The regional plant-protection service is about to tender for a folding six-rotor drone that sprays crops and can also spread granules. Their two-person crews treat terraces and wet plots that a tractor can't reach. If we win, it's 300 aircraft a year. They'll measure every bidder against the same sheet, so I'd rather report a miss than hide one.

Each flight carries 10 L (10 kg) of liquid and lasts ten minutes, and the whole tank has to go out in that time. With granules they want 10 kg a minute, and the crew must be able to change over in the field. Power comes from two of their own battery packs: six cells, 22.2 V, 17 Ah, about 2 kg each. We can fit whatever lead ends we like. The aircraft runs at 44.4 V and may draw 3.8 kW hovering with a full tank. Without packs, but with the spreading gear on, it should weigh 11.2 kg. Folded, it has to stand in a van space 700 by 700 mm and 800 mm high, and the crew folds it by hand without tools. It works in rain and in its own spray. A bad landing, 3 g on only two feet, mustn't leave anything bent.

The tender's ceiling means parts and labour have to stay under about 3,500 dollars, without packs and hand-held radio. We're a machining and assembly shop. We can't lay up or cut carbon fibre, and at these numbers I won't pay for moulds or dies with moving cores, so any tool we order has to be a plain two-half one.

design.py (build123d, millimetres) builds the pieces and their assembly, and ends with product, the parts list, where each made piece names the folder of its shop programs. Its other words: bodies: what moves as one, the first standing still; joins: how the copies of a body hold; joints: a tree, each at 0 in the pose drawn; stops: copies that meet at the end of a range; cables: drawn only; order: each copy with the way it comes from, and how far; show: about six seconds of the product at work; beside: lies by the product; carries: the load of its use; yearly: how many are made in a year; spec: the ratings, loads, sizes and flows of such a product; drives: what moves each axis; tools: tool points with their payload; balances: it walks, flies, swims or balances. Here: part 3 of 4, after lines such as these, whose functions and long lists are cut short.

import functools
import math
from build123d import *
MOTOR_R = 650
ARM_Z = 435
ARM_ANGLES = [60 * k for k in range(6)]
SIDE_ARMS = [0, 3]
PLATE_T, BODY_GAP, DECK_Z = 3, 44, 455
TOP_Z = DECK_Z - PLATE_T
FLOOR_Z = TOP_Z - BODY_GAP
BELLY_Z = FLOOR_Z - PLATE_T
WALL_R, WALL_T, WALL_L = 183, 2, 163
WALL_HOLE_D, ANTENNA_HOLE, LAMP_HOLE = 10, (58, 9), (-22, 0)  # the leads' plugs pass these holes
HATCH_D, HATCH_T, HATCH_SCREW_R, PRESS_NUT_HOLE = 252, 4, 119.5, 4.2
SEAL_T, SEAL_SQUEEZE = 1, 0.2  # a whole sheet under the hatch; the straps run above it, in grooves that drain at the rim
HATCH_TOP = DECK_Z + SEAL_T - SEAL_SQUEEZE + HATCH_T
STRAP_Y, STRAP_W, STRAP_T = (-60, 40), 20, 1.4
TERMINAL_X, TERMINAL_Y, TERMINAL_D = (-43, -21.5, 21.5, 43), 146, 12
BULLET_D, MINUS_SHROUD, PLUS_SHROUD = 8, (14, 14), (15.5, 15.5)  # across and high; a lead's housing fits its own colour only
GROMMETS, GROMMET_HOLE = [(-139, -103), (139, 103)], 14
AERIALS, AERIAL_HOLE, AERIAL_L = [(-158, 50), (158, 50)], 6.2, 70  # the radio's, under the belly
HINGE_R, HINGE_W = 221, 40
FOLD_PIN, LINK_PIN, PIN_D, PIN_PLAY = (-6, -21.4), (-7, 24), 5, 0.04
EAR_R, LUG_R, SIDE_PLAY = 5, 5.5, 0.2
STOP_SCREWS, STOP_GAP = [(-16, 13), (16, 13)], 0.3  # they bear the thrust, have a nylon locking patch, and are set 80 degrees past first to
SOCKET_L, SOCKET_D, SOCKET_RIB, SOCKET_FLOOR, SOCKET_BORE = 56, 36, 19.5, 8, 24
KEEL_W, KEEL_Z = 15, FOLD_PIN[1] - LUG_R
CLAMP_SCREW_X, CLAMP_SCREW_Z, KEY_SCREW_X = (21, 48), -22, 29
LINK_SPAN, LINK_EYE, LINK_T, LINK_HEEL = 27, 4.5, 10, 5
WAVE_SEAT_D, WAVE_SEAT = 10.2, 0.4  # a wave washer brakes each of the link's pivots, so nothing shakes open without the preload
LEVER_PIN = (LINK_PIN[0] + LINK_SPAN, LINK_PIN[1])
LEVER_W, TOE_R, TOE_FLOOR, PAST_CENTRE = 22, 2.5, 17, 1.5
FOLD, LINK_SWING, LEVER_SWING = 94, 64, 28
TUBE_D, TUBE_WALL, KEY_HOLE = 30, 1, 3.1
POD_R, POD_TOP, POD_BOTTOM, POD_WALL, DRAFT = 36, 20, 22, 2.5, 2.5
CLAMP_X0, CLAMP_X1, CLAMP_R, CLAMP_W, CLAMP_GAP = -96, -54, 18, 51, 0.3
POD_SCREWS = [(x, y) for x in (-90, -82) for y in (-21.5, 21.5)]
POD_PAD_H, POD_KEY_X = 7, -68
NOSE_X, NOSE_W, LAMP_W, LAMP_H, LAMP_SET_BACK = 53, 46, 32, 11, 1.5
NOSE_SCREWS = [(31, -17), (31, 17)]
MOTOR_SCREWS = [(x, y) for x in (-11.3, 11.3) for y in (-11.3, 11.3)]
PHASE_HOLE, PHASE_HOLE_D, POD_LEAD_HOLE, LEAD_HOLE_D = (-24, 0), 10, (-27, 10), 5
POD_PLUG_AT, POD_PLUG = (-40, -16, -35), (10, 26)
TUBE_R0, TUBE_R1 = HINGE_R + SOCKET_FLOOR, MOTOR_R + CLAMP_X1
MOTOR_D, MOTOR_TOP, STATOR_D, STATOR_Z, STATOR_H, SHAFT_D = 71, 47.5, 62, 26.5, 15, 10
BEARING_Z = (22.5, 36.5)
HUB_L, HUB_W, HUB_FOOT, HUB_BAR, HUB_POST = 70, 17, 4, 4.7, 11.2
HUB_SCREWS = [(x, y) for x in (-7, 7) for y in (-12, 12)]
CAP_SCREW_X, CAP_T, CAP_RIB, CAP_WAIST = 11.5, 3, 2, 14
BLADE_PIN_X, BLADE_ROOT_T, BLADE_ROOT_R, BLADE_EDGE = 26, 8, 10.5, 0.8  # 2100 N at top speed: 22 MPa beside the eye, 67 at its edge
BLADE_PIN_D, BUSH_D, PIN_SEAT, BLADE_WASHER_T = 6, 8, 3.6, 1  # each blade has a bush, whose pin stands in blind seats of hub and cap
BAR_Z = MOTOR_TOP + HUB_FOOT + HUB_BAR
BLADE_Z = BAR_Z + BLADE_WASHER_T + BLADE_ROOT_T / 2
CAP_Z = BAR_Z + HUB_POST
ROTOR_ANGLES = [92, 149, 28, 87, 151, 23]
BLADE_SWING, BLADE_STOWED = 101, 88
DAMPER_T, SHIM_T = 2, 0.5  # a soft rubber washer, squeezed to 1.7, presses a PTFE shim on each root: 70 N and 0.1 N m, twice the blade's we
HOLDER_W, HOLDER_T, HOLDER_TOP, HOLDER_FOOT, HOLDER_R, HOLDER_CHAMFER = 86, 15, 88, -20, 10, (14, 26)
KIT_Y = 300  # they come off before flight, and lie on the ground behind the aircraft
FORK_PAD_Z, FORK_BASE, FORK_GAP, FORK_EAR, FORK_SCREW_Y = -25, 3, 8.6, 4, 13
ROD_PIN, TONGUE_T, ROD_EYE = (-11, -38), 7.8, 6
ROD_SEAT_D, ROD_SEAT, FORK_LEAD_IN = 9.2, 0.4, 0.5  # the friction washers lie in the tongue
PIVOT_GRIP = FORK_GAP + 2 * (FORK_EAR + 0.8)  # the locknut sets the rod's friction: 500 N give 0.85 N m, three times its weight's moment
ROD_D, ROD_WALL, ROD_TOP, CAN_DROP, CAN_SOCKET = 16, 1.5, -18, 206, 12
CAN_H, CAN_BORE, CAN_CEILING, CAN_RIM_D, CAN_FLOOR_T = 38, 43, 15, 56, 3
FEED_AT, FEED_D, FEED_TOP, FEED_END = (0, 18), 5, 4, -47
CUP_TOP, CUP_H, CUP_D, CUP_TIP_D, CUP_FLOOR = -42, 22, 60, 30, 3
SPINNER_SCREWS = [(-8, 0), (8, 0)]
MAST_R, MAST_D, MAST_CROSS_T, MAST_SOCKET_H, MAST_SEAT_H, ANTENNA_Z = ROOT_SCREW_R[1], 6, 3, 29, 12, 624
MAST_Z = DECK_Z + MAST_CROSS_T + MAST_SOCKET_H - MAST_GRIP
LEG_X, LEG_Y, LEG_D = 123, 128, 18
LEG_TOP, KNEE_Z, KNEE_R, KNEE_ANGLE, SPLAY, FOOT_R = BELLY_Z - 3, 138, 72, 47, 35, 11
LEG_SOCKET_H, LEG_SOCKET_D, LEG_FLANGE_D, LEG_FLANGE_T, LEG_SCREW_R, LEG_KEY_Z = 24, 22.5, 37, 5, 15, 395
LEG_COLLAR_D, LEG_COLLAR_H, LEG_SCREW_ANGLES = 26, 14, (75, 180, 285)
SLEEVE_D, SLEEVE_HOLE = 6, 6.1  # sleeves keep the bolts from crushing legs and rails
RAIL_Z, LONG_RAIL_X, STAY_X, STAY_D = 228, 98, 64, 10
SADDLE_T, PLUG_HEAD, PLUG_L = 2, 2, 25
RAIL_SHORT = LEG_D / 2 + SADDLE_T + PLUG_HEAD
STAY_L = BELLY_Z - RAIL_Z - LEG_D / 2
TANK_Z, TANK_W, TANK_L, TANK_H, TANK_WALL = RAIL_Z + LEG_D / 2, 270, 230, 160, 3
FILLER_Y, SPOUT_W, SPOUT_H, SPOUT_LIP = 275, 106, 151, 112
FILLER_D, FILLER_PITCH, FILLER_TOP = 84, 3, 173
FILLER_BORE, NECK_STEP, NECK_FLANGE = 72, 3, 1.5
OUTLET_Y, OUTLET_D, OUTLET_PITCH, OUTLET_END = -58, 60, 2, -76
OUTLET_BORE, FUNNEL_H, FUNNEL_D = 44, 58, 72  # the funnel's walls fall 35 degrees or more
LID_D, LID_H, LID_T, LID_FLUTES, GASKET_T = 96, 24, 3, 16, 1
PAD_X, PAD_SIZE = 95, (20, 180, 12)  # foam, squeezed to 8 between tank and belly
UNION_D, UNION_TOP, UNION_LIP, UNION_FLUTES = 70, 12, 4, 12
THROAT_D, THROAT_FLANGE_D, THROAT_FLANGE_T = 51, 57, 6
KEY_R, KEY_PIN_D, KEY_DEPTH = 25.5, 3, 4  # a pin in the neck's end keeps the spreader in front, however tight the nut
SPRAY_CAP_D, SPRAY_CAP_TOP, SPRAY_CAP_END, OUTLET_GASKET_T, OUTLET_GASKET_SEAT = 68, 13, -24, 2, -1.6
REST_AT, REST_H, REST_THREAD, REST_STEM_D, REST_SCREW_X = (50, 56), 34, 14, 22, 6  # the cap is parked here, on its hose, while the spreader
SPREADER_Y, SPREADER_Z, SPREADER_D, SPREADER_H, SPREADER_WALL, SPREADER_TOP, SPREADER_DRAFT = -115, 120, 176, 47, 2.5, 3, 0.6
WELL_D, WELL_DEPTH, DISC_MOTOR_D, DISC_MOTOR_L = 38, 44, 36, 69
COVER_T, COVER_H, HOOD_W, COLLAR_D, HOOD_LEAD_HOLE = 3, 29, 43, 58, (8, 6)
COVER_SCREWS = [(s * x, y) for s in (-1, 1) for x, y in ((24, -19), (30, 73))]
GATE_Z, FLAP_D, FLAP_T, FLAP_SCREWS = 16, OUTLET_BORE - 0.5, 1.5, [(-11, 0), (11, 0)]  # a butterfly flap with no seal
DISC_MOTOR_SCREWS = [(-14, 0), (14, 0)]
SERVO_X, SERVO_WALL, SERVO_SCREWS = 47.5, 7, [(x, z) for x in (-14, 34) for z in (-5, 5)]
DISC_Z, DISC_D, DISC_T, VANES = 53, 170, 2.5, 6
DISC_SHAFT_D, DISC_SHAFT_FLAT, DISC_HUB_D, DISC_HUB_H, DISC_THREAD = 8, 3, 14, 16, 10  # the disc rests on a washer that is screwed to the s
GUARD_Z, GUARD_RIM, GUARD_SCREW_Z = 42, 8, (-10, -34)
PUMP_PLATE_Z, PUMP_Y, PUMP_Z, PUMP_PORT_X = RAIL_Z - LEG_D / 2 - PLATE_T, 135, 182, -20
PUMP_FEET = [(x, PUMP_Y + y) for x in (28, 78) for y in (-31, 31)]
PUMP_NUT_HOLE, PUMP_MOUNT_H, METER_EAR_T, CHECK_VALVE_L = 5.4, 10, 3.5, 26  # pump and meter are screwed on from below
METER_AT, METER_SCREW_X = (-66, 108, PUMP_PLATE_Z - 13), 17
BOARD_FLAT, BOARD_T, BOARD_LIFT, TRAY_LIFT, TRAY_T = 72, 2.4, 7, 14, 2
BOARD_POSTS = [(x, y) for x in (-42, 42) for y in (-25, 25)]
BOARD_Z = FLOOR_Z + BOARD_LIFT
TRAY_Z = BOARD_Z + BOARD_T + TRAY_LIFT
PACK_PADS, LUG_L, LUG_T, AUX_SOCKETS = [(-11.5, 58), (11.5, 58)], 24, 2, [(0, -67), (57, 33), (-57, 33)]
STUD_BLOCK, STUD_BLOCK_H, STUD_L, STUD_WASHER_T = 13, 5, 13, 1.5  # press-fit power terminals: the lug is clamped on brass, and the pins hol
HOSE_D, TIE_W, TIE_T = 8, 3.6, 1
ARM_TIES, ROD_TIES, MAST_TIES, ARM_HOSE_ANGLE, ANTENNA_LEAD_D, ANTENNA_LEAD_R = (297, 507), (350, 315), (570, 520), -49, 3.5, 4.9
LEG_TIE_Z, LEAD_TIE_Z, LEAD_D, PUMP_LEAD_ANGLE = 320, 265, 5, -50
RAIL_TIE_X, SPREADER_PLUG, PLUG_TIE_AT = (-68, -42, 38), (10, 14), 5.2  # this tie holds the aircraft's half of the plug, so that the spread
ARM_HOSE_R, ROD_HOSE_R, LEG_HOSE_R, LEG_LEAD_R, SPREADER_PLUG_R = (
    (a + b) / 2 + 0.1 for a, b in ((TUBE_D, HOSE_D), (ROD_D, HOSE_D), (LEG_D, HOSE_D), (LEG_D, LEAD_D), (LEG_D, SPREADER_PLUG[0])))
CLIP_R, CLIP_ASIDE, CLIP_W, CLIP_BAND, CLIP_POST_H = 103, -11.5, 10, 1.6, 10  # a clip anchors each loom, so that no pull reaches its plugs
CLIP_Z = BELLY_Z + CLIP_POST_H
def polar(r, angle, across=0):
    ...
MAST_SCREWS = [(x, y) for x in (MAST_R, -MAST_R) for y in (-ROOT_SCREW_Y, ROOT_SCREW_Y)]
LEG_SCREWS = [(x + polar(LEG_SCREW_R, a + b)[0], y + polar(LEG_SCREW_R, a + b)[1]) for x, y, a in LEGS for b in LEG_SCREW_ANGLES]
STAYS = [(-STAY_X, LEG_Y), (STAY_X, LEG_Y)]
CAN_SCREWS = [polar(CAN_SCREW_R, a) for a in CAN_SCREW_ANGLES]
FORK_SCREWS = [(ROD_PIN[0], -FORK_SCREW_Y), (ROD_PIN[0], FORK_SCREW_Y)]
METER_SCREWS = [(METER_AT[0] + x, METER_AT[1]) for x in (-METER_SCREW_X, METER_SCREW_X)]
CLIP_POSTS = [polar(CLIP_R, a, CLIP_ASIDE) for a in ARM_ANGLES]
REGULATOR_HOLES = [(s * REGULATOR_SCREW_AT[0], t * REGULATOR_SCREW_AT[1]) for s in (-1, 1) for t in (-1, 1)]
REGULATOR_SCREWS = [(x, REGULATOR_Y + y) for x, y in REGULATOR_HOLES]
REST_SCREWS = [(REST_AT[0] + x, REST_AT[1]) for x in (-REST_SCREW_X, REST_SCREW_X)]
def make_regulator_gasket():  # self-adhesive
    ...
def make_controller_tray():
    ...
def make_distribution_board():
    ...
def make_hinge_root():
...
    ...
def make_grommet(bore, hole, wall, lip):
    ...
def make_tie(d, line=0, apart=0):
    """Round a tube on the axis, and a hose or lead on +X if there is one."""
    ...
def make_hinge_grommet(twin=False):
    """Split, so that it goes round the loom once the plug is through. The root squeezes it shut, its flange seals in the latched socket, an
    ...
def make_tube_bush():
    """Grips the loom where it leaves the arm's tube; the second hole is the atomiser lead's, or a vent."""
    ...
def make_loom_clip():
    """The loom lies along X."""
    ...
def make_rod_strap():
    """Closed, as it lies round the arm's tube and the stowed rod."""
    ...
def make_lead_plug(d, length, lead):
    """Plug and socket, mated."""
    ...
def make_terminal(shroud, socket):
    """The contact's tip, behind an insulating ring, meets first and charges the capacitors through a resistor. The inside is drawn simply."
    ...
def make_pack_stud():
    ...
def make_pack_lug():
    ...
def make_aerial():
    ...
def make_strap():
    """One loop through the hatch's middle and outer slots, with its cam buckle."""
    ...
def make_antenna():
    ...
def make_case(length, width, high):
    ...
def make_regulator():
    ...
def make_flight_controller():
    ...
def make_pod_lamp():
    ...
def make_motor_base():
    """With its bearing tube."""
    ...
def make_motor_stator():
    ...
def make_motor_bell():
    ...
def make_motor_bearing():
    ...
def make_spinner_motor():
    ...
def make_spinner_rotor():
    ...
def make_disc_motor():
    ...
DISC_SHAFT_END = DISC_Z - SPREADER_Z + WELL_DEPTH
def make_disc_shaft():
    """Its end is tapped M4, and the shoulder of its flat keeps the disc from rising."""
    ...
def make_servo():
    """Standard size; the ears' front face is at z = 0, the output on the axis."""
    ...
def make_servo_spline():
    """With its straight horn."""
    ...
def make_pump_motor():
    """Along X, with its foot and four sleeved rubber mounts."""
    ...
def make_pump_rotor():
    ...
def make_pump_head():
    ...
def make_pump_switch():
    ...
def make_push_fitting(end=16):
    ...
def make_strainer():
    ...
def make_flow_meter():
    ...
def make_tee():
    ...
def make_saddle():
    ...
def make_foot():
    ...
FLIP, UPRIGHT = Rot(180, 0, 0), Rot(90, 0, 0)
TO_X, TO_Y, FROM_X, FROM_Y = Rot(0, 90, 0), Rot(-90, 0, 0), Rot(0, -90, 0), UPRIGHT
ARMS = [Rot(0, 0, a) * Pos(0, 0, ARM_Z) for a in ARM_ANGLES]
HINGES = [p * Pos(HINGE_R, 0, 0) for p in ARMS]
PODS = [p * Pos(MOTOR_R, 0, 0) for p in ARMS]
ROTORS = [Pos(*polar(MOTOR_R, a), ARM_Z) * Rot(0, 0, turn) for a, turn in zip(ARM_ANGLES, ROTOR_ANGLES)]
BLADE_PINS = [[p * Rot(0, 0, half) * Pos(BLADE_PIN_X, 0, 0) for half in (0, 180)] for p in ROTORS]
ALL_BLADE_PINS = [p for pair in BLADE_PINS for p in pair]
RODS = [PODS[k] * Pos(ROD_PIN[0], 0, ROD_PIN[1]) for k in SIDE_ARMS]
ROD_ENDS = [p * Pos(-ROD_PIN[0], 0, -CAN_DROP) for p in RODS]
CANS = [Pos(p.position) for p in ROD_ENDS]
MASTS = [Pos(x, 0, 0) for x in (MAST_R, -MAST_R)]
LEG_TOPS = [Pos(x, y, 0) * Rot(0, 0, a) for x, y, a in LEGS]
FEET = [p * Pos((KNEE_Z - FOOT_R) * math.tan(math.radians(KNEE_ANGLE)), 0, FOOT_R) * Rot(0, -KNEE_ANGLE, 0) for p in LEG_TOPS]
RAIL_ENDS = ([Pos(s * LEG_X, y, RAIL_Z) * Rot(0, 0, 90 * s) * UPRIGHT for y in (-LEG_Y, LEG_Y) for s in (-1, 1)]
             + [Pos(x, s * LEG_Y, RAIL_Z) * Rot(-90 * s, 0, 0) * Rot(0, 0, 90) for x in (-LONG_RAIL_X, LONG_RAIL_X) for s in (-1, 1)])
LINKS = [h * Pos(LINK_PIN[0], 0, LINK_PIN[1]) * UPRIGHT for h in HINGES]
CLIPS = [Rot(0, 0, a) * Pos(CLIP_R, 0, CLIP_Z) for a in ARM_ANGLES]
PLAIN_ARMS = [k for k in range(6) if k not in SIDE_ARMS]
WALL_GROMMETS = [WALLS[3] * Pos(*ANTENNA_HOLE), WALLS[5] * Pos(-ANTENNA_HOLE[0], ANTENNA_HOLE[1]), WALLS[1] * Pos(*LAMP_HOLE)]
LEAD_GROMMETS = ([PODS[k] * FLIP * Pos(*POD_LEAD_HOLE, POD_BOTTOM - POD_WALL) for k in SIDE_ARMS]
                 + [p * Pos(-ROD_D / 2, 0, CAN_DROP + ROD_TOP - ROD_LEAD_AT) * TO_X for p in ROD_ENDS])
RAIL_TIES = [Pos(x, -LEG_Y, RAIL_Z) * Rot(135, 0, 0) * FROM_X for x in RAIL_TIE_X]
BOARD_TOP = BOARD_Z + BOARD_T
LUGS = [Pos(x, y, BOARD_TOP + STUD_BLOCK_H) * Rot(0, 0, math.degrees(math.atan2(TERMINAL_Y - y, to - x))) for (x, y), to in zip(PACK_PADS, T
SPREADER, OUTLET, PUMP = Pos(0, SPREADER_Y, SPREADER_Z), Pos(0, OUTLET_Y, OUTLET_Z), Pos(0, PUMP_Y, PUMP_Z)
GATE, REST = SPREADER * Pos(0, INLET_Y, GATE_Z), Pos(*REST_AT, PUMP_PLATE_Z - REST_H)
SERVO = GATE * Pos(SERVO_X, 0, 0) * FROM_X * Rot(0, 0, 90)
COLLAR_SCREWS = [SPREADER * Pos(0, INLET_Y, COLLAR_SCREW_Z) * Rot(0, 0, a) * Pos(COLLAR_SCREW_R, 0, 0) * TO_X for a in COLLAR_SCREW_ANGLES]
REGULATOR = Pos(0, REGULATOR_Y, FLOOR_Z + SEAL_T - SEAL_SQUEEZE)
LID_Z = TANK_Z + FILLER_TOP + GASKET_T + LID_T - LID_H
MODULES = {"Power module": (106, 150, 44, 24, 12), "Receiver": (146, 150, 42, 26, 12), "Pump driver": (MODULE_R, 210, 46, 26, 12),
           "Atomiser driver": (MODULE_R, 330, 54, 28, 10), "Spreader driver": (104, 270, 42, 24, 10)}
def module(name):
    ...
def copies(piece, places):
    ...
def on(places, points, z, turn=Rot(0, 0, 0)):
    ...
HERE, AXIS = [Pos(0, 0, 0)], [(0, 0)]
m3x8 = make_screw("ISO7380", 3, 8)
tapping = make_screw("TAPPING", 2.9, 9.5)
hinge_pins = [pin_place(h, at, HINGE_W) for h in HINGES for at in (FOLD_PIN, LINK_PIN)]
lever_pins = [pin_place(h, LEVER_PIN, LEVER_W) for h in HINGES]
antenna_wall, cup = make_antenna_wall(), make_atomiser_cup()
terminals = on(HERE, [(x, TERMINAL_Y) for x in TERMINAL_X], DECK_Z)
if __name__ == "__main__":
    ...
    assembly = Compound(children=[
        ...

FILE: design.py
        *copies(make_strap(), [Pos(0, y, HATCH_TOP) * Rot(0, 0, a) for y in STRAP_Y for a in (0, 180)]),  # Battery strap
        terminals[0] * make_terminal(MINUS_SHROUD, socket=False),  # Minus terminal-1
        terminals[1] * make_terminal(PLUS_SHROUD, socket=True),  # Link plus terminal-1
        terminals[2] * make_terminal(MINUS_SHROUD, socket=True),  # Link minus terminal-1
        terminals[3] * make_terminal(PLUS_SHROUD, socket=False),  # Plus terminal-1
        *copies(make_hexagon(18, TERMINAL_D, 6), on(HERE, [(x, TERMINAL_Y) for x in TERMINAL_X], TOP_Z, FLIP)),  # Terminal nut
        *copies(make_grommet(10, GROMMET_HOLE, PLATE_T, 1), on(HERE, GROMMETS, BELLY_Z)),  # Grommet
        *copies(make_grommet(3.6, WALL_HOLE_D, WALL_T, 1), WALL_GROMMETS),  # Wall grommet
        *copies(make_grommet(3.6, LEAD_HOLE_D, POD_WALL, 1), LEAD_GROMMETS),  # Lead grommet
        *copies(make_aerial(), on(HERE, AERIALS, BELLY_Z)),  # Radio aerial
        *copies(make_hexagon(10, 6, 3), on(HERE, AERIALS, FLOOR_Z)),  # Aerial nut
        Pos(0, 0, BOARD_Z) * make_distribution_board(),  # Distribution board-1
        *copies(make_pack_stud(), on(HERE, PACK_PADS, BOARD_TOP)),  # Pack stud
        *copies(make_pack_lug(), LUGS),  # Pack lug
        *copies(ring(6.4, 14, STUD_WASHER_T), on(LUGS, AXIS, LUG_T)),  # Lug washer
        *copies(make_hexagon(10, 6, 7), on(LUGS, AXIS, LUG_T + STUD_WASHER_T)),  # Lug nut
        *copies(ring(3, PRESS_NUT_HOLE, CLIP_POST_H), on(HERE, CLIP_POSTS, BELLY_Z)),  # Clip post
        *copies(make_loom_clip(), CLIPS),  # Loom clip
        *copies(m3x8, on(HERE, CLIP_POSTS, CLIP_Z + CLIP_BAND)),  # Clip screw
        *copies(ring(3.2, 6, BOARD_LIFT), on(HERE, BOARD_POSTS, FLOOR_Z)),  # Board spacer
        *copies(ring(3.2, 6, TRAY_LIFT), on(HERE, BOARD_POSTS, BOARD_Z + BOARD_T)),  # Tray spacer
        Pos(0, 0, TRAY_Z) * make_controller_tray(),  # Controller tray-1
        *copies(make_screw("ISO7380", 3, 35), on(HERE, BOARD_POSTS, BELLY_Z, FLIP)),  # Stack screw
        *copies(make_hexagon(5.5, 3, 4), on(HERE, BOARD_POSTS, TRAY_Z + TRAY_T)),  # Stack nut
        Pos(0, 0, TRAY_Z + TRAY_T) * make_case(60, 40, 2),  # Damping pad-1
        Pos(0, 0, TRAY_Z + TRAY_T + 2) * make_flight_controller(),  # Flight controller-1
        REGULATOR * make_regulator(),  # Regulator-1
        REGULATOR * Pos(0, 0, -SEAL_T) * make_regulator_gasket(),  # Regulator gasket-1
        *copies(m3x8, on(HERE, REGULATOR_SCREWS, BELLY_Z, FLIP)),  # Regulator screw
        module("Power module"),  # Power module-1
        module("Receiver"),  # Receiver-1
        module("Pump driver"),  # Pump driver-1
        module("Atomiser driver"),  # Atomiser driver-1
        module("Spreader driver"),  # Spreader driver-1
        *copies(make_mast_cross(), on(MASTS, AXIS, DECK_Z)),  # Mast cross
        *copies(make_screw("ISO10642", 3, 8), on(MASTS, AXIS, DECK_Z, FLIP)),  # Mast socket screw
        *copies(make_mast_socket(), on(MASTS, AXIS, DECK_Z + MAST_CROSS_T)),  # Mast socket
        *copies(make_mast_rod(), on(MASTS, AXIS, MAST_Z)),  # Mast rod
        *copies(make_antenna_seat(), on(MASTS, AXIS, ANTENNA_Z - MAST_SEAT_H)),  # Antenna seat
        *copies(make_antenna(), on(MASTS, AXIS, ANTENNA_Z)),  # Antenna
        *copies(make_screw("ISO7380", 3, 12), on(HERE, MAST_SCREWS, DECK_Z + MAST_CROSS_T)),  # Mast screw
        *copies(make_tie(MAST_D, ANTENNA_LEAD_D, ANTENNA_LEAD_R), [p * Pos(0, 0, z) * Rot(0, 0, -90) for p in MASTS for z in MAST_TIES]),  # Mast tie
        *copies(make_hinge_root(), HINGES),  # Hinge root
        *copies(make_hinge_grommet(), [HINGES[k] * TO_X for k in PLAIN_ARMS]),  # Hinge grommet
        *copies(make_hinge_grommet(twin=True), [HINGES[k] * TO_X for k in SIDE_ARMS]),  # Twin hinge grommet
        *copies(make_arm_socket(), HINGES),  # Arm socket
        *copies(make_latch_link(), LINKS),  # Latch link
        *copies(ring(5.3, 10, 0.5), on(LINKS, [(0, 0), (LINK_SPAN, 0)], LINK_T / 2 - WAVE_SEAT)),  # Latch wave washer
        *copies(make_latch_lever(), on(HINGES, [(LEVER_PIN[0], 0)], LEVER_PIN[1], UPRIGHT)),  # Latch lever
        *copies(make_hinge_pin(), hinge_pins),  # Hinge pin
        *copies(make_lever_pin(), lever_pins),  # Lever pin
        *copies(make_e_clip(), on(hinge_pins, AXIS, HINGE_W + SIDE_PLAY)),  # Hinge clip
        *copies(make_e_clip(), on(lever_pins, AXIS, LEVER_W + SIDE_PLAY)),  # Lever clip
        *copies(make_screw("ISO4762", 3, 14), on(HINGES, [(x, -KEEL_W / 2) for x in CLAMP_SCREW_X], CLAMP_SCREW_Z, FROM_Y)),  # Socket screw
        *copies(make_screw("ISO7380", 3, 5), [h * Pos(KEY_SCREW_X, s * SOCKET_D / 2, 0) * Rot(-90 * s, 0, 0) for h in HINGES for s in (-1, 1)]),  # Socket key screw
        *copies(make_set_screw(), [h * Pos(6 - STOP_GAP, *at) * TO_X for h in HINGES for at in STOP_SCREWS]),  # Stop screw
        *copies(make_arm_tube(), on(ARMS, [(TUBE_R0, 0)], 0, TO_X)),  # Arm tube
        *copies(make_tube_bush(), on(ARMS, [(TUBE_R1, 0)], 0, TO_X)),  # Tube bush
        *copies(make_pod_top(), PODS),  # Pod top
        *copies(make_pod_bottom(), on(PODS, AXIS, 0, FLIP)),  # Pod bottom
        *copies(make_screw("ISO4762", 3, 14), on(PODS, POD_SCREWS, POD_PAD_H)),  # Pod clamp screw
        *copies(make_screw("ISO7380", 3, 5), on(PODS, [(POD_KEY_X, 0)], CLAMP_R + 0.5)),  # Pod key screw
        *copies(make_screw("ISO7380", 3, 30), on(PODS, NOSE_SCREWS, -POD_BOTTOM, FLIP)),  # Nose screw
        *copies(make_case(46, 38, 13), on(PODS, AXIS, POD_WALL - POD_BOTTOM)),  # Speed controller
        *copies(make_pod_lamp(), on(PODS, [(NOSE_X - LAMP_SET_BACK, 0)], -LAMP_H)),  # Pod lamp
        *copies(make_motor_base(), PODS),  # Motor base
        *copies(make_motor_stator(), PODS),  # Motor stator
        *copies(make_motor_bearing(), [p * Pos(0, 0, z) for p in PODS for z in BEARING_Z]),  # Motor bearing
        *copies(make_motor_bell(), ROTORS),  # Motor bell
        *copies(m3x8, on(PODS, MOTOR_SCREWS, POD_TOP - POD_WALL, FLIP)),  # Motor screw
        *copies(make_hub(), on(ROTORS, AXIS, MOTOR_TOP)),  # Propeller hub
        *copies(make_screw("ISO4762", 3, 8), on(ROTORS, HUB_SCREWS, MOTOR_TOP + HUB_FOOT)),  # Hub screw
        *copies(make_dowel(BLADE_PIN_D, 18), on(ALL_BLADE_PINS, AXIS, BAR_Z - PIN_SEAT)),  # Blade pin
        *copies(ring(BLADE_PIN_D + 0.04, BUSH_D, BLADE_ROOT_T), on(ALL_BLADE_PINS, AXIS, BAR_Z + BLADE_WASHER_T)),  # Blade bush
        *copies(ring(6.4, 12, BLADE_WASHER_T), on(ALL_BLADE_PINS, AXIS, BAR_Z)),  # Blade washer
        *copies(ring(6.4, 14, SHIM_T), on(ALL_BLADE_PINS, AXIS, BLADE_Z + BLADE_ROOT_T / 2)),  # Blade shim
        *copies(ring(6.4, 14, DAMPER_T), on(ALL_BLADE_PINS, AXIS, CAP_Z - DAMPER_T)),  # Blade friction washer
        *copies(make_ccw_blade(), on([p for pair in BLADE_PINS[::2] for p in pair], AXIS, BLADE_Z)),  # CCW blade
        *copies(make_cw_blade(), on([p for pair in BLADE_PINS[1::2] for p in pair], AXIS, BLADE_Z)),  # CW blade
        *copies(make_hub_cap(), on(ROTORS, AXIS, CAP_Z)),  # Hub cap
        *copies(make_screw("ISO7380", 3, 12), on(ROTORS, [(-CAP_SCREW_X, 0), (CAP_SCREW_X, 0)], CAP_Z + CAP_T + CAP_RIB)),  # Hub cap screw
        *copies(make_rod_fork(), RODS),  # Rod fork
        *copies(m3x8, on(RODS, [(0, y) for _, y in FORK_SCREWS], FORK_DROP, FLIP)),  # Fork screw
        *copies(make_rod_knuckle(), RODS),  # Rod knuckle
        *copies(ring(4.3, 9, 0.8), on(RODS, [(0, -FORK_GAP / 2), (0, TONGUE_T / 2 - ROD_SEAT)], 0, TO_Y)),  # Rod washer
        *copies(ring(4.3, 9, 0.8), on(RODS, [(0, -PIVOT_GRIP / 2), (0, PIVOT_GRIP / 2 - 0.8)], 0, TO_Y)),  # Pivot washer
        *copies(make_screw("ISO4762", 4, 25), on(RODS, [(0, -PIVOT_GRIP / 2)], 0, FROM_Y)),  # Rod pivot screw
        *copies(make_hexagon(7, 4, 5), on(RODS, [(0, PIVOT_GRIP / 2)], 0, TO_Y)),  # Rod pivot nut
        *copies(make_spray_rod(), on(ROD_ENDS, AXIS, -CAN_SOCKET)),  # Spray rod
        *copies(make_atomiser_can(), CANS),  # Atomiser can
        *copies(make_feed_tube(), on(CANS, [FEED_AT], FEED_END)),  # Feed tube
        *copies(make_metering_barb(), on(CANS, [FEED_AT], FEED_TOP)),  # Metering barb

        *copies(make_atomiser_floor(), on(CANS, AXIS, -CAN_H - CAN_FLOOR_T)),  # Atomiser floor
        *copies(m3x8, on(CANS, CAN_SCREWS, -CAN_H - CAN_FLOOR_T, FLIP)),  # Can screw
        *copies(make_spinner_motor(), on(CANS, AXIS, -CAN_H)),  # Atomiser motor
        *copies(make_spinner_rotor(), on(CANS, AXIS, -CAN_H)),  # Atomiser shaft
        *copies(make_screw("ISO7380", 3, 6), on(CANS, SPINNER_SCREWS, -CAN_H - CAN_FLOOR_T, FLIP)),  # Atomiser motor screw
        CANS[0] * Pos(0, 0, CUP_TOP) * cup,  # Purple atomiser cup-1
        CANS[1] * Pos(0, 0, CUP_TOP) * cup,  # Red atomiser cup-1
        *copies(make_hexagon(7, 4, 5), on(CANS, AXIS, CUP_TOP - CUP_H, FLIP)),  # Cup nut
        *copies(make_lead_plug(*POD_PLUG, 3), [PODS[k] * Pos(*POD_PLUG_AT) * FROM_X for k in SIDE_ARMS]),  # Atomiser plug
        *copies(make_right_leg(), on(LEG_TOPS[:2], AXIS, LEG_TOP)),  # Right leg
        *copies(make_left_leg(), on(LEG_TOPS[2:], AXIS, LEG_TOP)),  # Left leg
        *copies(make_foot(), FEET),  # Foot
        *copies(make_leg_socket(), on(LEG_TOPS, AXIS, BELLY_Z)),  # Leg socket
        *copies(m3x8, on(HERE, LEG_SCREWS, FLOOR_Z)),  # Leg socket screw
        *copies(make_screw("ISO7380", 4, 6), on(LEG_TOPS, [(LEG_COLLAR_D / 2, 0)], LEG_KEY_Z, TO_X)),  # Leg key screw
        *copies(make_cross_rail(), on(HERE, [(-CROSS_RAIL_L / 2, y) for y in (-LEG_Y, LEG_Y)], RAIL_Z, TO_X)),  # Cross rail
        *copies(make_long_rail(), on(HERE, [(x, -LONG_RAIL_L / 2) for x in (-LONG_RAIL_X, LONG_RAIL_X)], RAIL_Z, TO_Y)),  # Long rail
        *copies(make_rail_plug(), on(RAIL_ENDS, AXIS, PLUG_HEAD - RAIL_SHORT, FLIP)),  # Rail plug
        *copies(make_saddle(), on(RAIL_ENDS, AXIS, PLUG_HEAD - RAIL_SHORT)),  # Saddle washer
        *copies(ring(4.3, SLEEVE_D, LEG_D + SADDLE_T), on(RAIL_ENDS, AXIS, PLUG_HEAD - RAIL_SHORT)),  # Rail sleeve
        *copies(ring(4.3, SLEEVE_D, LEG_D), on(HERE, STAYS, RAIL_Z - LEG_D / 2)),  # Stay sleeve
        *copies(make_screw("ISO7380", 4, 30), on(RAIL_ENDS, AXIS, LEG_D / 2)),  # Rail bolt
        *copies(make_tank_stay(), on(HERE, STAYS, BELLY_Z - STAY_L)),  # Tank stay
        *copies(make_screw("ISO7380", 4, 30), on(HERE, STAYS, PUMP_PLATE_Z, FLIP)),  # Stay bolt
        *copies(ring(4.3, 9, STAY_WASHER_T), on(HERE, STAYS, FLOOR_Z)),  # Stay lock washer
        *copies(make_screw("ISO7380", 4, 12), on(HERE, STAYS, FLOOR_Z + STAY_WASHER_T)),  # Stay screw
        *copies(make_tie(TUBE_D, HOSE_D, ARM_HOSE_R), [Pos(s * r, 0, ARM_Z) * Rot(ARM_HOSE_ANGLE + 90, 0, 0) * TO_X for s in (1, -1) for r in ARM_TIES]),  # Arm tie
        *copies(make_tie(ROD_D, HOSE_D, ROD_HOSE_R), [Pos(s * MOTOR_R, 0, z) * Rot(0, 0, 90) * Rot(90 + 90 * s, 0, 0) for s in (1, -1) for z in ROD_TIES]),  # Rod tie
        *copies(make_tie(LEG_D, HOSE_D, LEG_HOSE_R), [Pos(s * LEG_X, LEG_Y, LEG_TIE_Z) * Rot(0, 90 - 90 * s, 0) for s in (1, -1)]),  # Leg tie
        *copies(make_tie(LEG_D, LEAD_D, LEG_LEAD_R), [Pos(s * LEG_X, s * LEG_Y, LEAD_TIE_Z) * Rot(0, 0, a) for s, a in ((1, PUMP_LEAD_ANGLE), (-1, 180))] + RAIL_TIES[:1]),  # Lead tie
        RAIL_TIES[1] * Pos(0, 0, PLUG_TIE_AT) * make_tie(LEG_D, SPREADER_PLUG[0], SPREADER_PLUG_R),  # Plug tie-1
        RAIL_TIES[2] * make_tie(LEG_D),  # Rail tie-1
        RAIL_TIES[1] * Pos(SPREADER_PLUG_R, 0, -4) * make_lead_plug(*SPREADER_PLUG, LEAD_D),  # Spreader plug-1
        Pos(0, 0, TANK_Z) * make_tank(),  # Tank-1
        Pos(0, FILLER_Y, TANK_Z + SPOUT_H) * make_filler_neck(),  # Filler neck-1
        Pos(0, OUTLET_Y, TANK_Z - FUNNEL_H) * FLIP * make_outlet_neck(),  # Outlet neck-1
        *copies(make_tank_pad(), on(HERE, [(-PAD_X, 0), (PAD_X, 0)], (TANK_Z + TANK_H + BELLY_Z - PAD_SIZE[2]) / 2)),  # Tank pad
        Pos(0, FILLER_Y, LID_Z) * make_filler_cap(),  # Filler cap-1
        Pos(0, FILLER_Y, TANK_Z + FILLER_TOP) * ring(FILLER_BORE, FILLER_D, GASKET_T + 0.2),  # Cap gasket-1
        Pos(0, 0, PUMP_PLATE_Z) * make_pump_plate(),  # Pump plate-1
        PUMP * make_pump_motor(),  # Pump motor-1
        PUMP * make_pump_rotor(),  # Pump rotor-1
        PUMP * make_pump_head(),  # Pump head-1
        PUMP * make_pump_switch(),  # Pump pressure switch-1
        *copies(make_press_nut(4, PUMP_NUT_HOLE, 7.9), on(HERE, PUMP_FEET, PUMP_PLATE_Z + PLATE_T)),  # Pump nut
        *copies(make_screw("ISO7380", 4, 16), on(HERE, PUMP_FEET, PUMP_PLATE_Z - PUMP_MOUNT_H, FLIP)),  # Pump screw
        PUMP * Pos(PUMP_PORT_X, -32, 0) * FROM_Y * make_strainer(),  # Strainer-1
        PUMP * Pos(PUMP_PORT_X, 32, 0) * TO_Y * make_push_fitting(CHECK_VALVE_L),  # Check valve-1
        Pos(*METER_AT) * make_flow_meter(),  # Flow meter-1
        *copies(make_press_nut(), on(HERE, METER_SCREWS, PUMP_PLATE_Z + PLATE_T)),  # Meter nut
        *copies(m3x8, on(HERE, METER_SCREWS, PUMP_PLATE_Z - METER_EAR_T, FLIP)),  # Meter screw
        Pos(*METER_AT) * Pos(0, -36, 0) * make_tee(),  # Hose tee-1
        REST * make_cap_rest(),  # Cap rest-1
        *copies(tapping, on(HERE, REST_SCREWS, PUMP_PLATE_Z + PLATE_T)),  # Rest screw
        REST * make_spray_cap(),  # Spray cap-1
        REST * Pos(0, 0, OUTLET_GASKET_SEAT) * ring(OUTLET_BORE, OUTLET_D, OUTLET_GASKET_T),  # Outlet gasket-1
        REST * Pos(0, 0, SPRAY_CAP_END) * FLIP * make_push_fitting(),  # Hose fitting-1
        OUTLET * make_outlet_body(),  # Outlet body-1
        OUTLET * Pos(0, KEY_R, -KEY_DEPTH) * make_dowel(KEY_PIN_D, 2 * KEY_DEPTH),  # Key pin-1
        OUTLET * make_union_nut(),  # Union nut-1
        GATE * TO_X * make_gate_spindle(),  # Gate spindle-1
        GATE * Pos(0, 0, -FLAP_T / 2) * make_gate_flap(),  # Gate flap-1
        *copies(make_screw("ISO7380", 3, 5), on([GATE], FLAP_SCREWS, FLAP_T / 2)),  # Flap screw
        SERVO * make_servo(),  # Gate servo-1
        SERVO * make_servo_spline(),  # Gate servo spline-1
        *copies(tapping, on([SERVO], SERVO_SCREWS, -2.5, FLIP)),  # Servo screw
        SPREADER * make_spreader_housing(),  # Spreader housing-1
        *copies(tapping, COLLAR_SCREWS),  # Outlet screw
        SPREADER * Pos(0, 0, -WELL_DEPTH) * make_disc_motor(),  # Spreader motor-1
        SPREADER * Pos(0, 0, -WELL_DEPTH) * make_disc_shaft(),  # Spreader shaft-1
        *copies(m3x8, on([SPREADER], DISC_MOTOR_SCREWS, -SPREADER_H, FLIP)),  # Spreader motor screw
        SPREADER * make_spreader_cover(),  # Spreader cover-1
        *copies(tapping, on([SPREADER], COVER_SCREWS, COVER_T)),  # Cover screw
        Pos(0, SPREADER_Y, DISC_Z) * make_spreader_disc(),  # Spreader disc-1
        Pos(0, SPREADER_Y, DISC_Z) * FLIP * ring(4.3, 12, 1),  # Disc washer-1
        Pos(0, SPREADER_Y, DISC_Z - 1) * FLIP * make_screw("ISO7380", 4, 8),  # Disc screw-1
        Pos(0, SPREADER_Y, GUARD_Z) * make_spreader_guard(),  # Spreader guard-1
        *copies(tapping, [SPREADER * Pos(s * (GUARD_R - (GUARD_H + z) * LEAN + 0.03), 0, z) * Rot(0, 90 * s, 0) for s in (-1, 1) for z in GUARD_SCREW_Z]),  # Guard screw
        *copies(make_blade_holder(), [Pos(0, KIT_Y + k * (HOLDER_T + 3), -HOLDER_FOOT) * UPRIGHT for k in range(6)]),  # Blade holder
        *copies(make_rod_strap(), [Pos(s * (HOLDER_W / 2 + TUBE_D), KIT_Y, 0) * Rot(0, 0, 90) for s in (-1, 1)]),  # Rod strap
    ])


# ================================================================ The product
UP, DOWN = [0, 0, 1], [0, 0, -1]
CARBON, GRAPHITE, BRIGHT, BLACK, YELLOW = "#55575a plastic", "#55575a anodised", "aluminium", "#1d1e20 anodised", "#f7e400 plastic"
LAMINATE, AL6061, AL7075, STAINLESS = "phenolic laminate", "aluminium 6061-T6", "aluminium 7075-T6", "stainless steel 303"


def made(name, material, finish, **more):
    return {name: {"folder": name.lower().replace(" ", "_"), "material": material, "finish": finish, **more}}


def bought(name, what, finish=None, grams=None, **more):
    return {name: {"bought": what, **({"finish": finish} if finish else {}), **({"grams": grams} if grams else {}), **more}}


def thread(d, pitch, start, end, male=False):
    return {"male": male, "d": d, "pitch": pitch, "from": list(start), "to": list(end)}


def neck_thread(d, pitch, length, _):
    return thread(d, pitch, (0, 0, length), (0, 0, NECK_FLANGE + 2 * pitch), True)


def tapped(points, d, z0, z1):
    return [thread(d, {3: 0.5, 4: 0.7}[d], (*p, z0), (*p, z1)) for p in points]


def each(name, k=0, count=1):
    """The k-th set of count copies."""
    return [f"{name}-{k * count + i + 1}" for i in range(count)]


def one(name, k=0):
    return f"{name}-{k + 1}"


def spot(place, x=0, y=0, z=0):
    return [round(v, 3) for v in (place * Pos(x, y, z)).position]


def way(place, x=0, y=0, z=0):
    return [round(v, 5) for v in (place * Pos(x, y, z)).position - place.position]


def put(names, source=None, travel=40, **more):
    return {"put": [names] if isinstance(names, str) else names, **({"from": source, "travel": travel} if source else {}), **more}


def group(name, *steps):
    return {"group": name, "steps": list(steps)}


def blade(k, i):
    return one("CW blade" if k % 2 else "CCW blade", k // 2 * 2 + i)


def hinge_bush(k):
    return one("Twin hinge grommet", SIDE_ARMS.index(k)) if k in SIDE_ARMS else one("Hinge grommet", PLAIN_ARMS.index(k))


MOTOR = "brushless outrunner motor 6215, 180 rpm/V, 48 V 2000 W, sensorless"
SPINNER = "sealed brushless motor 2822, 12 V 40 W, 9000 rpm, sensorless"
DIAPHRAGM = "diaphragm pump with brushed motor 12 V 45 W, 3.5 L/min, and pressure switch"
GEAR_MOTOR = "brushless planetary gear motor 36 mm, 12 V 30 W, 900 rpm, with built-in driver, speed signal and tapped 8 mm D shaft"
GATE_SERVO = "waterproof standard servo 6 V, 2 N m, with potentiometer"
TERMINALS = {"Minus terminal": ("black pin", "black plastic"), "Link plus terminal": ("red socket", "#e03020 plastic"),
             "Link minus terminal": ("black socket", "black plastic"), "Plus terminal": ("red pin", "#e03020 plastic")}
CUPS, LEG_NAMES = ["Purple atomiser cup-1", "Red atomiser cup-1"], [*each("Right leg", 0, 2), *each("Left leg", 0, 2)]
# Machine screws in metal threads are set with medium thread lock, but for the spreader motor's, which pass through ASA, and the disc's, which has a nylon patch
# The press nuts and clip posts in the body's plates are of hardened stainless steel, for sheet up to 88 HRB, and are clinched after anodising
SCREWS = {
    "ISO7380 M3x5": ["Socket key screw", "Pod key screw", "Flap screw"], "ISO7380 M3x6": ["Atomiser motor screw"], "ISO7380 M3x12": ["Mast screw", "Hub cap screw", "Hatch screw"],
    "ISO7380 M3x8": ["Deck screw", "Belly screw", "Motor screw", "Fork screw", "Can screw", "Leg socket screw", "Meter screw", "Spreader motor screw", "Clip screw", "Regulator screw"],
    "ISO7380 M3x30": ["Nose screw"], "ISO7380 M3x35": ["Stack screw"], "ISO4762 M3x8": ["Hub screw"], "ISO4762 M3x14": ["Socket screw", "Pod clamp screw"],
    "ISO10642 M3x8": ["Mast socket screw"], "ISO7380 M4x6": ["Leg key screw"], "ISO7380 M4x8": ["Disc screw"], "ISO7380 M4x12": ["Stay screw"], "ISO7380 M4x16": ["Pump screw"],
    "ISO7380 M4x30": ["Rail bolt", "Stay bolt"], "ISO4762 M4x25": ["Rod pivot screw"], "TAPPING 2.9x9.5": ["Cover screw", "Guard screw", "Rest screw", "Servo screw", "Outlet screw"],
    "ISO7089 M4": ["Pivot washer"], "ISO10511 M3": ["Stack nut"], "ISO10511 M4": ["Rod pivot nut", "Cup nut"], "CLINCH M3": ["Press nut", "Meter nut"], "DIN6799 4": ["Hinge clip", "Lever clip"],
    "ISO2338 6x18": ["Blade pin"], "ISO2338 3x8": ["Key pin"], "DIN137 M5": ["Latch wave washer"], "ISO4026 M4x6": ["Stop screw"], "CLINCH M4": ["Pump nut"],
    "ISO4035 M12x1": ["Terminal nut"], "ISO4035 M6x0.75": ["Aerial nut"], "STANDOFF M3x10": ["Clip post"], "ISO7040 M6": ["Lug nut"]}

pieces = {
    **made("Bottom plate", AL7075, GRAPHITE), **made("Top plate", AL7075, GRAPHITE), **made("Hatch", LAMINATE, CARBON), **made("Hatch seal", "rubber EPDM", "black rubber"),
    **made("Side wall", LAMINATE, "#2b2c2e plastic"), **made("Antenna wall", LAMINATE, "#2b2c2e plastic"), **made("Lamp wall", LAMINATE, "#2b2c2e plastic"),
    **made("Regulator gasket", "rubber EPDM", "black rubber"), **made("Blade holder", "foam", "#3a3a40 foam"),
    **made("Controller tray", LAMINATE, CARBON), **made("Pump plate", LAMINATE, "#2b2c2e plastic"), **made("Distribution board", "FR4", "green"),
    **made("Hinge root", AL7075, BRIGHT), **made("Arm socket", AL7075, BRIGHT), **made("Latch link", AL7075, BRIGHT), **made("Latch lever", AL7075, BRIGHT),
    **made("Hinge pin", STAINLESS, "stainless steel"), **made("Lever pin", STAINLESS, "stainless steel"), **made("Arm tube", AL6061, "#3c3e42 anodised"),
    **made("Pod top", "aluminium A380", "#1d1e20 paint"), **made("Pod bottom", "aluminium A380", "#1d1e20 paint"),
    **made("Propeller hub", AL7075, BLACK), **made("Hub cap", AL7075, "#3a3d40 anodised"),
    **made("CCW blade", "PA6-GF30", "#5d666c plastic"), **made("CW blade", "PA6-GF30", "#5d666c plastic"),
    **made("Rod fork", AL6061, BLACK), **made("Rod knuckle", AL6061, BLACK), **made("Spray rod", LAMINATE, "#222326 plastic"),
    **made("Atomiser can", AL6061, BLACK), **made("Atomiser floor", AL6061, BLACK), **made("Feed tube", "stainless steel 316", "stainless steel"),
    **made("Purple atomiser cup", AL6061, "#a3209c anodised", folder="atomiser_cup"), **made("Red atomiser cup", AL6061, "#d8261c anodised", folder="atomiser_cup"),
    **made("Mast cross", AL6061, BLACK), **made("Mast socket", AL6061, BLACK), **made("Mast rod", AL7075, "#a89868 anodised"), **made("Antenna seat", AL6061, BLACK),
    **made("Right leg", AL6061, BLACK), **made("Left leg", AL6061, BLACK), **made("Leg socket", AL6061, BLACK), **made("Cross rail", AL6061, BLACK),
    **made("Long rail", AL6061, BLACK), **made("Rail plug", AL6061, BLACK), **made("Tank stay", AL6061, BLACK), **made("Tank pad", "foam", "black foam"),
    **made("Tank", "HDPE", YELLOW), **made("Filler neck", "HDPE", YELLOW, threads=[neck_thread(*FILLER_NECK)]), **made("Outlet neck", "HDPE", YELLOW, threads=[neck_thread(*OUTLET_NECK)]),
    **made("Filler cap", "PP", "white plastic", threads=[thread(FILLER_D, FILLER_PITCH, (0, 0, 0), (0, 0, 16))]),
    **made("Spray cap", "PP", "white plastic", threads=[thread(OUTLET_D, OUTLET_PITCH, (0, 0, SPRAY_CAP_TOP), (0, 0, OUTLET_GASKET_SEAT + 2 * OUTLET_PITCH))]),
    **made("Cap rest", "PP", "black plastic", threads=[thread(OUTLET_D, OUTLET_PITCH, (0, 0, 0), (0, 0, REST_THREAD), True)]),
    **made("Union nut", "acetal (POM)", "white plastic", threads=[thread(OUTLET_D, OUTLET_PITCH, (0, 0, UNION_TOP), (0, 0, 2 * OUTLET_PITCH - THROAT_FLANGE_T))]),
    **made("Outlet body", "acetal (POM)", YELLOW), **made("Gate spindle", STAINLESS, "stainless steel"), **made("Gate flap", "stainless steel 316", "stainless steel"),
    **made("Metering barb", STAINLESS, "stainless steel"), **made("Spreader housing", "ASA", YELLOW), **made("Spreader cover", "PA12", YELLOW),
    **made("Spreader guard", "ASA", YELLOW), **made("Spreader disc", "ASA", "#dcdcd4 plastic"),
    **{name: {"bought": size, "finish": "stainless steel"} for size, names in SCREWS.items() for name in names},
    **bought("Blade washer", "nylon washer 6.4 x 12 x 1", "white plastic", material="PA6"), **bought("Blade shim", "PTFE washer 6.4 x 14 x 0.5", "white plastic", 0.13),
    **bought("Rod washer", "NYLON M4"), **bought("Disc washer", "wide washer ISO 7093, 4.3 x 12 x 1", "stainless steel", material="stainless steel 316"),
    **bought("Pack stud", "tinned brass press-fit power terminal 13 x 13, 25 pins, M6 stud, 250 A, 350 A for 30 s", "zinc steel", 11,
             threads=[thread(6, 1, (0, 0, STUD_BLOCK_H + STUD_L), (0, 0, STUD_BLOCK_H + 1), True)]),
    **bought("Lug washer", "conical spring washer DIN 6796, 6.4 x 14 x 1.5", "stainless steel", material="spring steel"),  # drawn flat, as the nut's 3 kN press it
    **bought("Blade bush", "sintered bronze bush 6 x 8 x 8", "bronze", material="sintered bronze"),
    **bought("Blade friction washer", "rubber washer 6.4 x 14 x 2, 40 Shore A", "black rubber", material="rubber EPDM"),
    **bought("Hinge grommet", "split sealing bush for a 21 mm hole and a 10 mm cable", "black rubber", material="rubber EPDM"),
    **bought("Twin hinge grommet", "split sealing bush for a 21 mm hole and cables of 10 and 3 mm", "black rubber", material="rubber EPDM"),
    **bought("Tube bush", "split cable bush for a 28 mm bore and cables of 10 and 3 mm", "black rubber", material="rubber EPDM"),
    **bought("Loom clip", "cushioned aluminium P-clip for 10 mm cable, 10 wide, M3", "black plastic", 2),
    **bought("Wall seal", "bead of polyurethane sealant", "black rubber", material="rubber"),
    **bought("Rod strap", "hook-and-loop strap 25 x 250", "#2e3234 plastic", 4, material="fabric"),
    **bought("Body spacer", "aluminium hexagon spacer M3 x 44, tapped", "aluminium", 2.3, threads=tapped([(0, 0)], 3, 0, BODY_GAP)),
    **bought("Board spacer", "nylon spacer 3.2 x 6 x 7", "white plastic", material="PA6"), **bought("Tray spacer", "nylon spacer 3.2 x 6 x 14", "white plastic", material="PA6"),
    **bought("Stay lock washer", "conical spring washer DIN 6796, 4.3 x 9 x 1", "stainless steel", material="spring steel"),  # drawn flat
    **bought("Saddle washer", "aluminium saddle washer, 6 mm hole, for 18 mm tube", BLACK, material=AL6061),
    **bought("Rail sleeve", "aluminium spacer 4.3 x 6 x 20", "aluminium", material=AL6061), **bought("Stay sleeve", "aluminium spacer 4.3 x 6 x 18", "aluminium", material=AL6061),
    **bought("Foot", "rubber tube ferrule 18 mm", "black rubber", material="rubber EPDM"), **bought("Grommet", "grommet 10 x 14 x 3", "black rubber", material="rubber EPDM"),
    **bought("Lead grommet", "grommet 3.6 x 5 x 2.5", "black rubber", material="rubber EPDM"), **bought("Wall grommet", "split grommet 3.6 x 10 x 2", "black rubber", material="rubber EPDM"),
    **{f"{name} tie": {"bought": f"cable tie 3.6 x {length}", "finish": "black plastic", "material": "PA6"} for name, length in (("Arm", 200), ("Rod", 140), ("Leg", 150), ("Lead", 120), ("Mast", 100), ("Plug", 150), ("Rail", 100))},
    **bought("Cap gasket", "flat gasket 72 x 84 x 1.2", "black rubber", material="rubber FKM"), **bought("Outlet gasket", "flat gasket 44 x 60 x 2", "black rubber", material="rubber FKM"),
    **bought("Battery strap", "webbing battery strap 20 mm with cam buckle", "#2e3234 plastic", 12, material="fabric"),
    # The terminals are bullet contacts in threaded nylon housings, which insulate them from the deck, with a sealing ring under the shroud, drawn as one body
    **{name: {"bought": f"keyed anti-spark 8 mm bullet panel connector 200 A, 350 A for 30 s, with 5.6 ohm pre-charge contact, {kind}", "finish": finish, "grams": 15,
              "threads": [thread(TERMINAL_D, 1, (0, 0, -1), (0, 0, -14), True)]} for name, (kind, finish) in TERMINALS.items()},
    **bought("Pack lug", "tinned tubular cable lug 16 mm2, M6", "zinc steel", 6, material="copper"),
    **bought("Atomiser plug", "sealed in-line plug and socket, 3 poles, 10 A", "black plastic", 5), **bought("Spreader plug", "sealed in-line plug and socket, 8 poles, 5 A", "#f0b820 plastic", 5),
    **bought("Radio aerial", "2.4 GHz whip aerial for a 6 mm hole, with coaxial lead", "black plastic", 7, threads=[thread(6, 0.75, (0, 0, 9), (0, 0, 1), True)]),
    **bought("Damping pad", "self-adhesive damping foam pad 60 x 40 x 2", "black foam", material="foam"),
    **bought("Flight controller", "spraying flight controller 5 V 3 W with inertial unit, barometer and two supply inputs", "aluminium", 75),
    **bought("Power module", "potted power module 60 V to 5 V 5 A", "black plastic", 20),
    **bought("Regulator", "regulator 60 V to 12 V 25 A in three fused outlets, and 5 V 3 A, potted in a finned aluminium case", BLACK, 125, material=AL6061, threads=tapped(REGULATOR_HOLES, 3, 0, 6)),
    **bought("Receiver", "radio receiver 2.4 GHz, 5 V", "black plastic", 15),
    **bought("Pump driver", "potted pump driver 12 V 15 A", "black plastic", 22), **bought("Atomiser driver", "potted twin brushless driver 12 V 2 x 6 A", "black plastic", 26),
    **bought("Spreader driver", "potted motor and servo driver 12 V 8 A", "black plastic", 16),
    **bought("Antenna", "satellite antenna with compass, 5 V", "white plastic", 38), **bought("Status lamp", "status lamp module 5 V", "#26272a plastic", 8),
    **bought("Speed controller", "potted speed controller 52 V 80 A", "black plastic", 65), **bought("Pod lamp", "navigation lamp module 12 V 1 W", "#e8e8d8 plastic", 4),
    **bought("Motor base", MOTOR, BLACK, 38, material=AL6061, threads=tapped(MOTOR_SCREWS, 3, POD_TOP, STATOR_Z)),
    **bought("Motor stator", MOTOR, "copper", 160), **bought("Motor bearing", MOTOR, "steel", 5),
    **bought("Motor bell", MOTOR, "#2a2c2f anodised", 105, threads=tapped(HUB_SCREWS, 3, MOTOR_TOP, MOTOR_TOP - 5.3)),
    **bought("Atomiser motor", SPINNER, "aluminium", 30, threads=tapped(SPINNER_SCREWS, 3, 0, 4)),
    **bought("Atomiser shaft", SPINNER, "stainless steel", 18, threads=[thread(4, 0.7, (0, 0, CUP_TOP - CUP_H + CAN_H + 0.5), (0, 0, CUP_TOP - CUP_H + CAN_H - 6.5), True)]),
    **bought("Pump motor", DIAPHRAGM, "black plastic", 230),
    **bought("Pump rotor", DIAPHRAGM, "steel", 110), **bought("Pump pressure switch", DIAPHRAGM, "black plastic", 15),
    **bought("Pump head", DIAPHRAGM, "#d9dcd2 plastic", 95, threads=[thread(10, 1, (PUMP_PORT_X, 32 * s, 0), (PUMP_PORT_X, 22 * s, 0)) for s in (-1, 1)]),
    # Fitting, check valve and strainer each seal at the shoulder by their own O-ring, which isn't drawn
    **bought("Hose fitting", "push fitting M10 x 1 for 8 mm hose", "#2f86d8 plastic", 4, threads=[thread(10, 1, (0, 0, 0), (0, 0, -7), True)]),
    **bought("Check valve", "push-in check valve M10 x 1 for 8 mm hose, opens at 0.1 bar", "#2f86d8 plastic", 7, threads=[thread(10, 1, (0, 0, 0), (0, 0, -7), True)]),
    **bought("Strainer", "in-line strainer 80 mesh, M10 x 1 to 8 mm hose", "white plastic", 12, threads=[thread(10, 1, (0, 0, 0), (0, 0, -7), True)]),
    **bought("Flow meter", "turbine flow meter 5 V, 0.3 to 6 L/min", "black plastic", 25),
    **bought("Hose tee", "push-in stem tee for 8 mm hose", "#2f86d8 plastic", 7),
    **bought("Spreader motor", GEAR_MOTOR, "steel", 190, threads=tapped(DISC_MOTOR_SCREWS, 3, 0, 6)),
    **bought("Spreader shaft", GEAR_MOTOR, "stainless steel", 80, threads=tapped([(0, 0)], 4, DISC_SHAFT_END, DISC_SHAFT_END + DISC_THREAD)),
    **bought("Gate servo", GATE_SERVO, "black plastic", 56), **bought("Gate servo spline", GATE_SERVO, "brass", 3),
}

bodies, joints, stops, drives, joins = {"frame": ["Bottom plate-1"]}, [], [], [], []

def hinge(name, parent, members, at, axis, **more):
    bodies[name] = members
    joints.append({"name": name, "type": "hinge", "on": parent, "moves": name, "at": at, "axis": axis, **more})


def blades_stowed(k):
    inward = BLADE_STOWED * (-1) ** k * math.copysign(1, polar(1, ROTOR_ANGLES[k] - ARM_ANGLES[k])[1])
    return {f"blade {k + 1}a": inward, f"blade {k + 1}b": -inward}


for k, (h, rotor) in enumerate(zip(HINGES, ROTORS)):
    arm, link, lever, spin = (f"{what} {k + 1}" for what in ("arm", "latch link", "latch lever", "rotor"))
    socket, tube_k = one("Arm socket", k), one("Arm tube", k)
    stowed = {f"spray rod {SIDE_ARMS.index(k) + 1}": 90} if k in SIDE_ARMS else {}
    hinge(arm, "frame", [one(n, k) for n in ("Arm socket", "Arm tube", "Tube bush", "Pod top", "Pod bottom", "Pod key screw", "Speed controller", "Pod lamp", "Motor base", "Motor stator")]
          + [c for n, count in (("Socket screw", 2), ("Socket key screw", 2), ("Stop screw", 2), ("Pod clamp screw", 4), ("Nose screw", 2), ("Motor screw", 4), ("Motor bearing", 2)) for c in each(n, k, count)],
          spot(h, FOLD_PIN[0], 0, FOLD_PIN[1]), way(h, y=1), range=[0, FOLD], after={lever: LEVER_SWING, link: LINK_SWING, **stowed, **blades_stowed(k)}, lifted=True, holds_by=[one("Latch lever", k), socket])
    washers = each("Latch wave washer", k, 2)
    hinge(link, "frame", [one(n, k) for n in ("Latch link", "Lever pin", "Lever clip")] + washers, spot(h, LINK_PIN[0], 0, LINK_PIN[1]), way(h, y=-1), range=[0, LINK_SWING],
          after={lever: LEVER_SWING}, holds_by=[washers[0], one("Hinge root", k)])
    hinge(lever, link, [one("Latch lever", k)], spot(h, LEVER_PIN[0], 0, LEVER_PIN[1]), way(h, y=-1), range=[0, LEVER_SWING], holds_by=[washers[1], one("Latch lever", k)])
    hinge(spin, arm, [one(n, k) for n in ("Motor bell", "Propeller hub", "Hub cap")]
          + [c for n, count in (("Hub screw", 4), ("Hub cap screw", 2), ("Blade pin", 2), ("Blade washer", 2), ("Blade friction washer", 2)) for c in each(n, k, count)], spot(rotor), DOWN if k % 2 else UP)
    for i, pin in enumerate(BLADE_PINS[k]):
        hinge(f"blade {k + 1}{'ab'[i]}", spin, [blade(k, i), one("Blade bush", 2 * k + i), one("Blade shim", 2 * k + i)], spot(pin, z=BLADE_Z), DOWN if k % 2 else UP, range=[-BLADE_SWING, BLADE_SWING],
              holds_by=[one("Blade friction washer", 2 * k + i), one("Blade shim", 2 * k + i)])
        joins += [[one("Blade pin", 2 * k + i), one("Propeller hub", k), "glue"], [one("Blade bush", 2 * k + i), blade(k, i), "press"]]
    stops += [{"joint": arm, "at": at, "between": [meets, one("Hinge root", k)]} for at, meets in ((0, one("Stop screw", 2 * k)), (FOLD, socket))]
    stops += [{"joint": link, "at": LINK_SWING, "between": [one("Latch link", k), one("Hinge root", k)]}, {"joint": lever, "at": 0, "between": [one("Latch lever", k), socket]}]
    drives.append({"joint": spin, "by": [one("Motor stator", k), one("Motor bell", k)], "rated": 1.4, "peak": 3.2, "speed": 5900 * 6})  # 44 N at 3800 rpm and 1.25 N m in loaded hover; 106 N at the peak
    joins += [[hinge_bush(k), one("Hinge root", k), "press"], [one("Tube bush", k), tube_k, "press"], [one("Clip post", k), "Bottom plate-1", "press"]]
    joins += [[socket, tube_k, "clamp"], [one("Pod top", k), tube_k, "clamp"], [one("Speed controller", k), one("Pod bottom", k), "glue"], [one("Pod lamp", k), one("Pod bottom", k), "glue"]]

for i, (k, rod, can) in enumerate(zip(SIDE_ARMS, RODS, CANS)):
    bodies[f"arm {k + 1}"] += [one("Rod fork", i), *each("Fork screw", i, 2), one("Atomiser plug", i), one("Rod pivot screw", i), one("Rod pivot nut", i),
                               *each("Pivot washer", i, 2), *each("Arm tie", i, 2), one("Lead grommet", i)]
    hinge(f"spray rod {i + 1}", f"arm {k + 1}", [one(n, i) for n in ("Rod knuckle", "Spray rod", "Atomiser can", "Feed tube", "Metering barb", "Atomiser floor", "Atomiser motor")]
          + each("Can screw", i, 3) + each("Atomiser motor screw", i, 2) + each("Rod tie", i, 2) + each("Rod washer", i, 2) + [one("Lead grommet", 2 + i)],
          spot(rod), way(rod, y=1), range=[0, 90], holds_by=[one("Rod washer", 2 * i), one("Rod fork", i)])
    hinge(f"atomiser {i + 1}", f"spray rod {i + 1}", [one("Atomiser shaft", i), CUPS[i], one("Cup nut", i)], spot(can, z=-CAN_H), UP)
    joins += [[c, holder, "tie"] for name, holder in (("Arm", one("Arm tube", k)), ("Rod", one("Spray rod", i)), ("Mast", one("Mast rod", i))) for c in each(f"{name} tie", i, 2)]
    stops += [{"joint": f"spray rod {i + 1}", "at": at, "between": [one("Rod knuckle", i), one("Rod fork", i)]} for at in (0, 90)]
    drives.append({"joint": f"atomiser {i + 1}", "by": [one("Atomiser motor", i), one("Atomiser shaft", i)], "rated": 0.03, "peak": 0.05, "speed": 9000 * 6})
    joins += [[one(a, i), one(b, i), "glue"] for a, b in (("Rod knuckle", "Spray rod"), ("Atomiser can", "Spray rod"), ("Feed tube", "Atomiser can"), ("Metering barb", "Feed tube"),
                                                           ("Mast rod", "Mast socket"), ("Antenna seat", "Mast rod"), ("Antenna", "Antenna seat"))]

hinge("pump", "frame", ["Pump rotor-1"], spot(PUMP, x=50), [1, 0, 0])
hinge("spreader disc", "frame", ["Spreader shaft-1", "Spreader disc-1", "Disc washer-1", "Disc screw-1"], spot(SPREADER, z=-WELL_DEPTH), UP)
hinge("gate", "frame", ["Gate spindle-1", "Gate flap-1", *each("Flap screw", 0, 2), "Gate servo spline-1"], spot(GATE), [1, 0, 0], range=[0, 90])
bodies["filler cap"] = ["Filler cap-1", "Cap gasket-1"]
joints.append({"name": "filler cap", "type": "screw", "on": "frame", "moves": "filler cap", "at": [0, FILLER_Y, LID_Z], "axis": UP, "pitch": FILLER_PITCH, "range": [0, 2520], "comes_out": True})
drives += [{"joint": "pump", "by": ["Pump motor-1", "Pump rotor-1"], "rated": 0.11, "peak": 0.3, "speed": 3000 * 6},
           {"joint": "spreader disc", "by": ["Spreader motor-1", "Spreader shaft-1"], "rated": 0.22, "peak": 0.4, "speed": 900 * 6},  # throwing 13 to 15 kg/min takes 0.14 to 0.16 N m
           {"joint": "gate", "by": ["Gate servo-1", "Gate servo spline-1"], "rated": 0.7, "peak": 2, "speed": 300}]
RAILS = [*each("Cross rail", 0, 2), *each("Long rail", 0, 2)]
# The rails' plugs are bonded with structural epoxy; in the cross rails a waxed pin keeps their holes in line until it has cured
joins += [[one("Rail plug", i), RAILS[i // 2], "glue"] for i in range(8)] + [[one("Foot", i), leg, "press"] for i, leg in enumerate(LEG_NAMES)]
joins += [[c, "Top plate-1", "press"] for c in each("Press nut", 0, 6)] + [[c, "Pump plate-1", "press"] for c in each("Pump nut", 0, 4) + each("Meter nut", 0, 2)]
# Modules, pads, status lamp, flight controller and antennas stick by double-sided tape, and are peeled off to be changed
joins += [[one(n), "Bottom plate-1", "glue"] for n in MODULES] + [[c, "Bottom plate-1", "glue"] for c in each("Tank pad", 0, 2)]
joins += [["Status lamp-1", "Lamp wall-1", "glue"], ["Damping pad-1", "Controller tray-1", "glue"], ["Flight controller-1", "Damping pad-1", "glue"]]
joins += [[c, "Hatch-1", "tie"] for c in each("Battery strap", 0, 4)]  # threaded through the slots and buckled
joins += [[tie, LEG_NAMES[i], "tie"] for tie, i in (("Leg tie-1", 0), ("Leg tie-2", 2), ("Lead tie-1", 0), ("Lead tie-2", 1))]
joins += [[tie, RAILS[0], "tie"] for tie in ("Lead tie-3", "Plug tie-1", "Rail tie-1")] + [["Plug tie-1", "Spreader plug-1", "tie"]]
joins += [["Hatch seal-1", "Hatch-1", "glue"], ["Regulator gasket-1", "Regulator-1", "glue"]] + [[c, "Distribution board-1", "press"] for c in each("Pack stud", 0, 2)]
# The hinge roots' faces are bedded in the walls' sealant, and it fills the floor's grommets round their leads
WALL_NAMES = ["Side wall-1", "Lamp wall-1", "Side wall-2", "Antenna wall-1", "Side wall-3", "Antenna wall-2"]
joins += [[one("Wall seal", k), wall, "glue"] for k, wall in enumerate(WALL_NAMES)]
joins += [["Filler neck-1", "Tank-1", "weld"], ["Outlet neck-1", "Tank-1", "weld"]]  # spin-welded, the outlet stopped with its key hole to the rear
joins += [["Key pin-1", "Outlet body-1", "press"]]
joins += [["Hose tee-1", "Flow meter-1", "press"]]  # its stem is gripped by the meter's push-in collet
joins += [["Cap gasket-1", "Filler cap-1", "press"], ["Outlet gasket-1", "Spray cap-1", "press"]]  # sprung into the relief that the lathe cuts behind each cap's thread

# ---- Order of assembly
X, Y, MINUS_X, MINUS_Y = [1, 0, 0], [0, 1, 0], [-1, 0, 0], [0, -1, 0]
OUT = [way(p, z=1) for p in RAIL_ENDS]


def bolted(end):
    return [put(one("Rail sleeve", end), OUT[end]), put(one("Rail bolt", end), OUT[end])]


order = [group(rail, put(rail), *[put(one("Rail plug", j), OUT[j]) for j in (2 * i, 2 * i + 1)], *[put(one("Saddle washer", j), OUT[j]) for j in (2 * i, 2 * i + 1)]) for i, rail in enumerate(RAILS)]
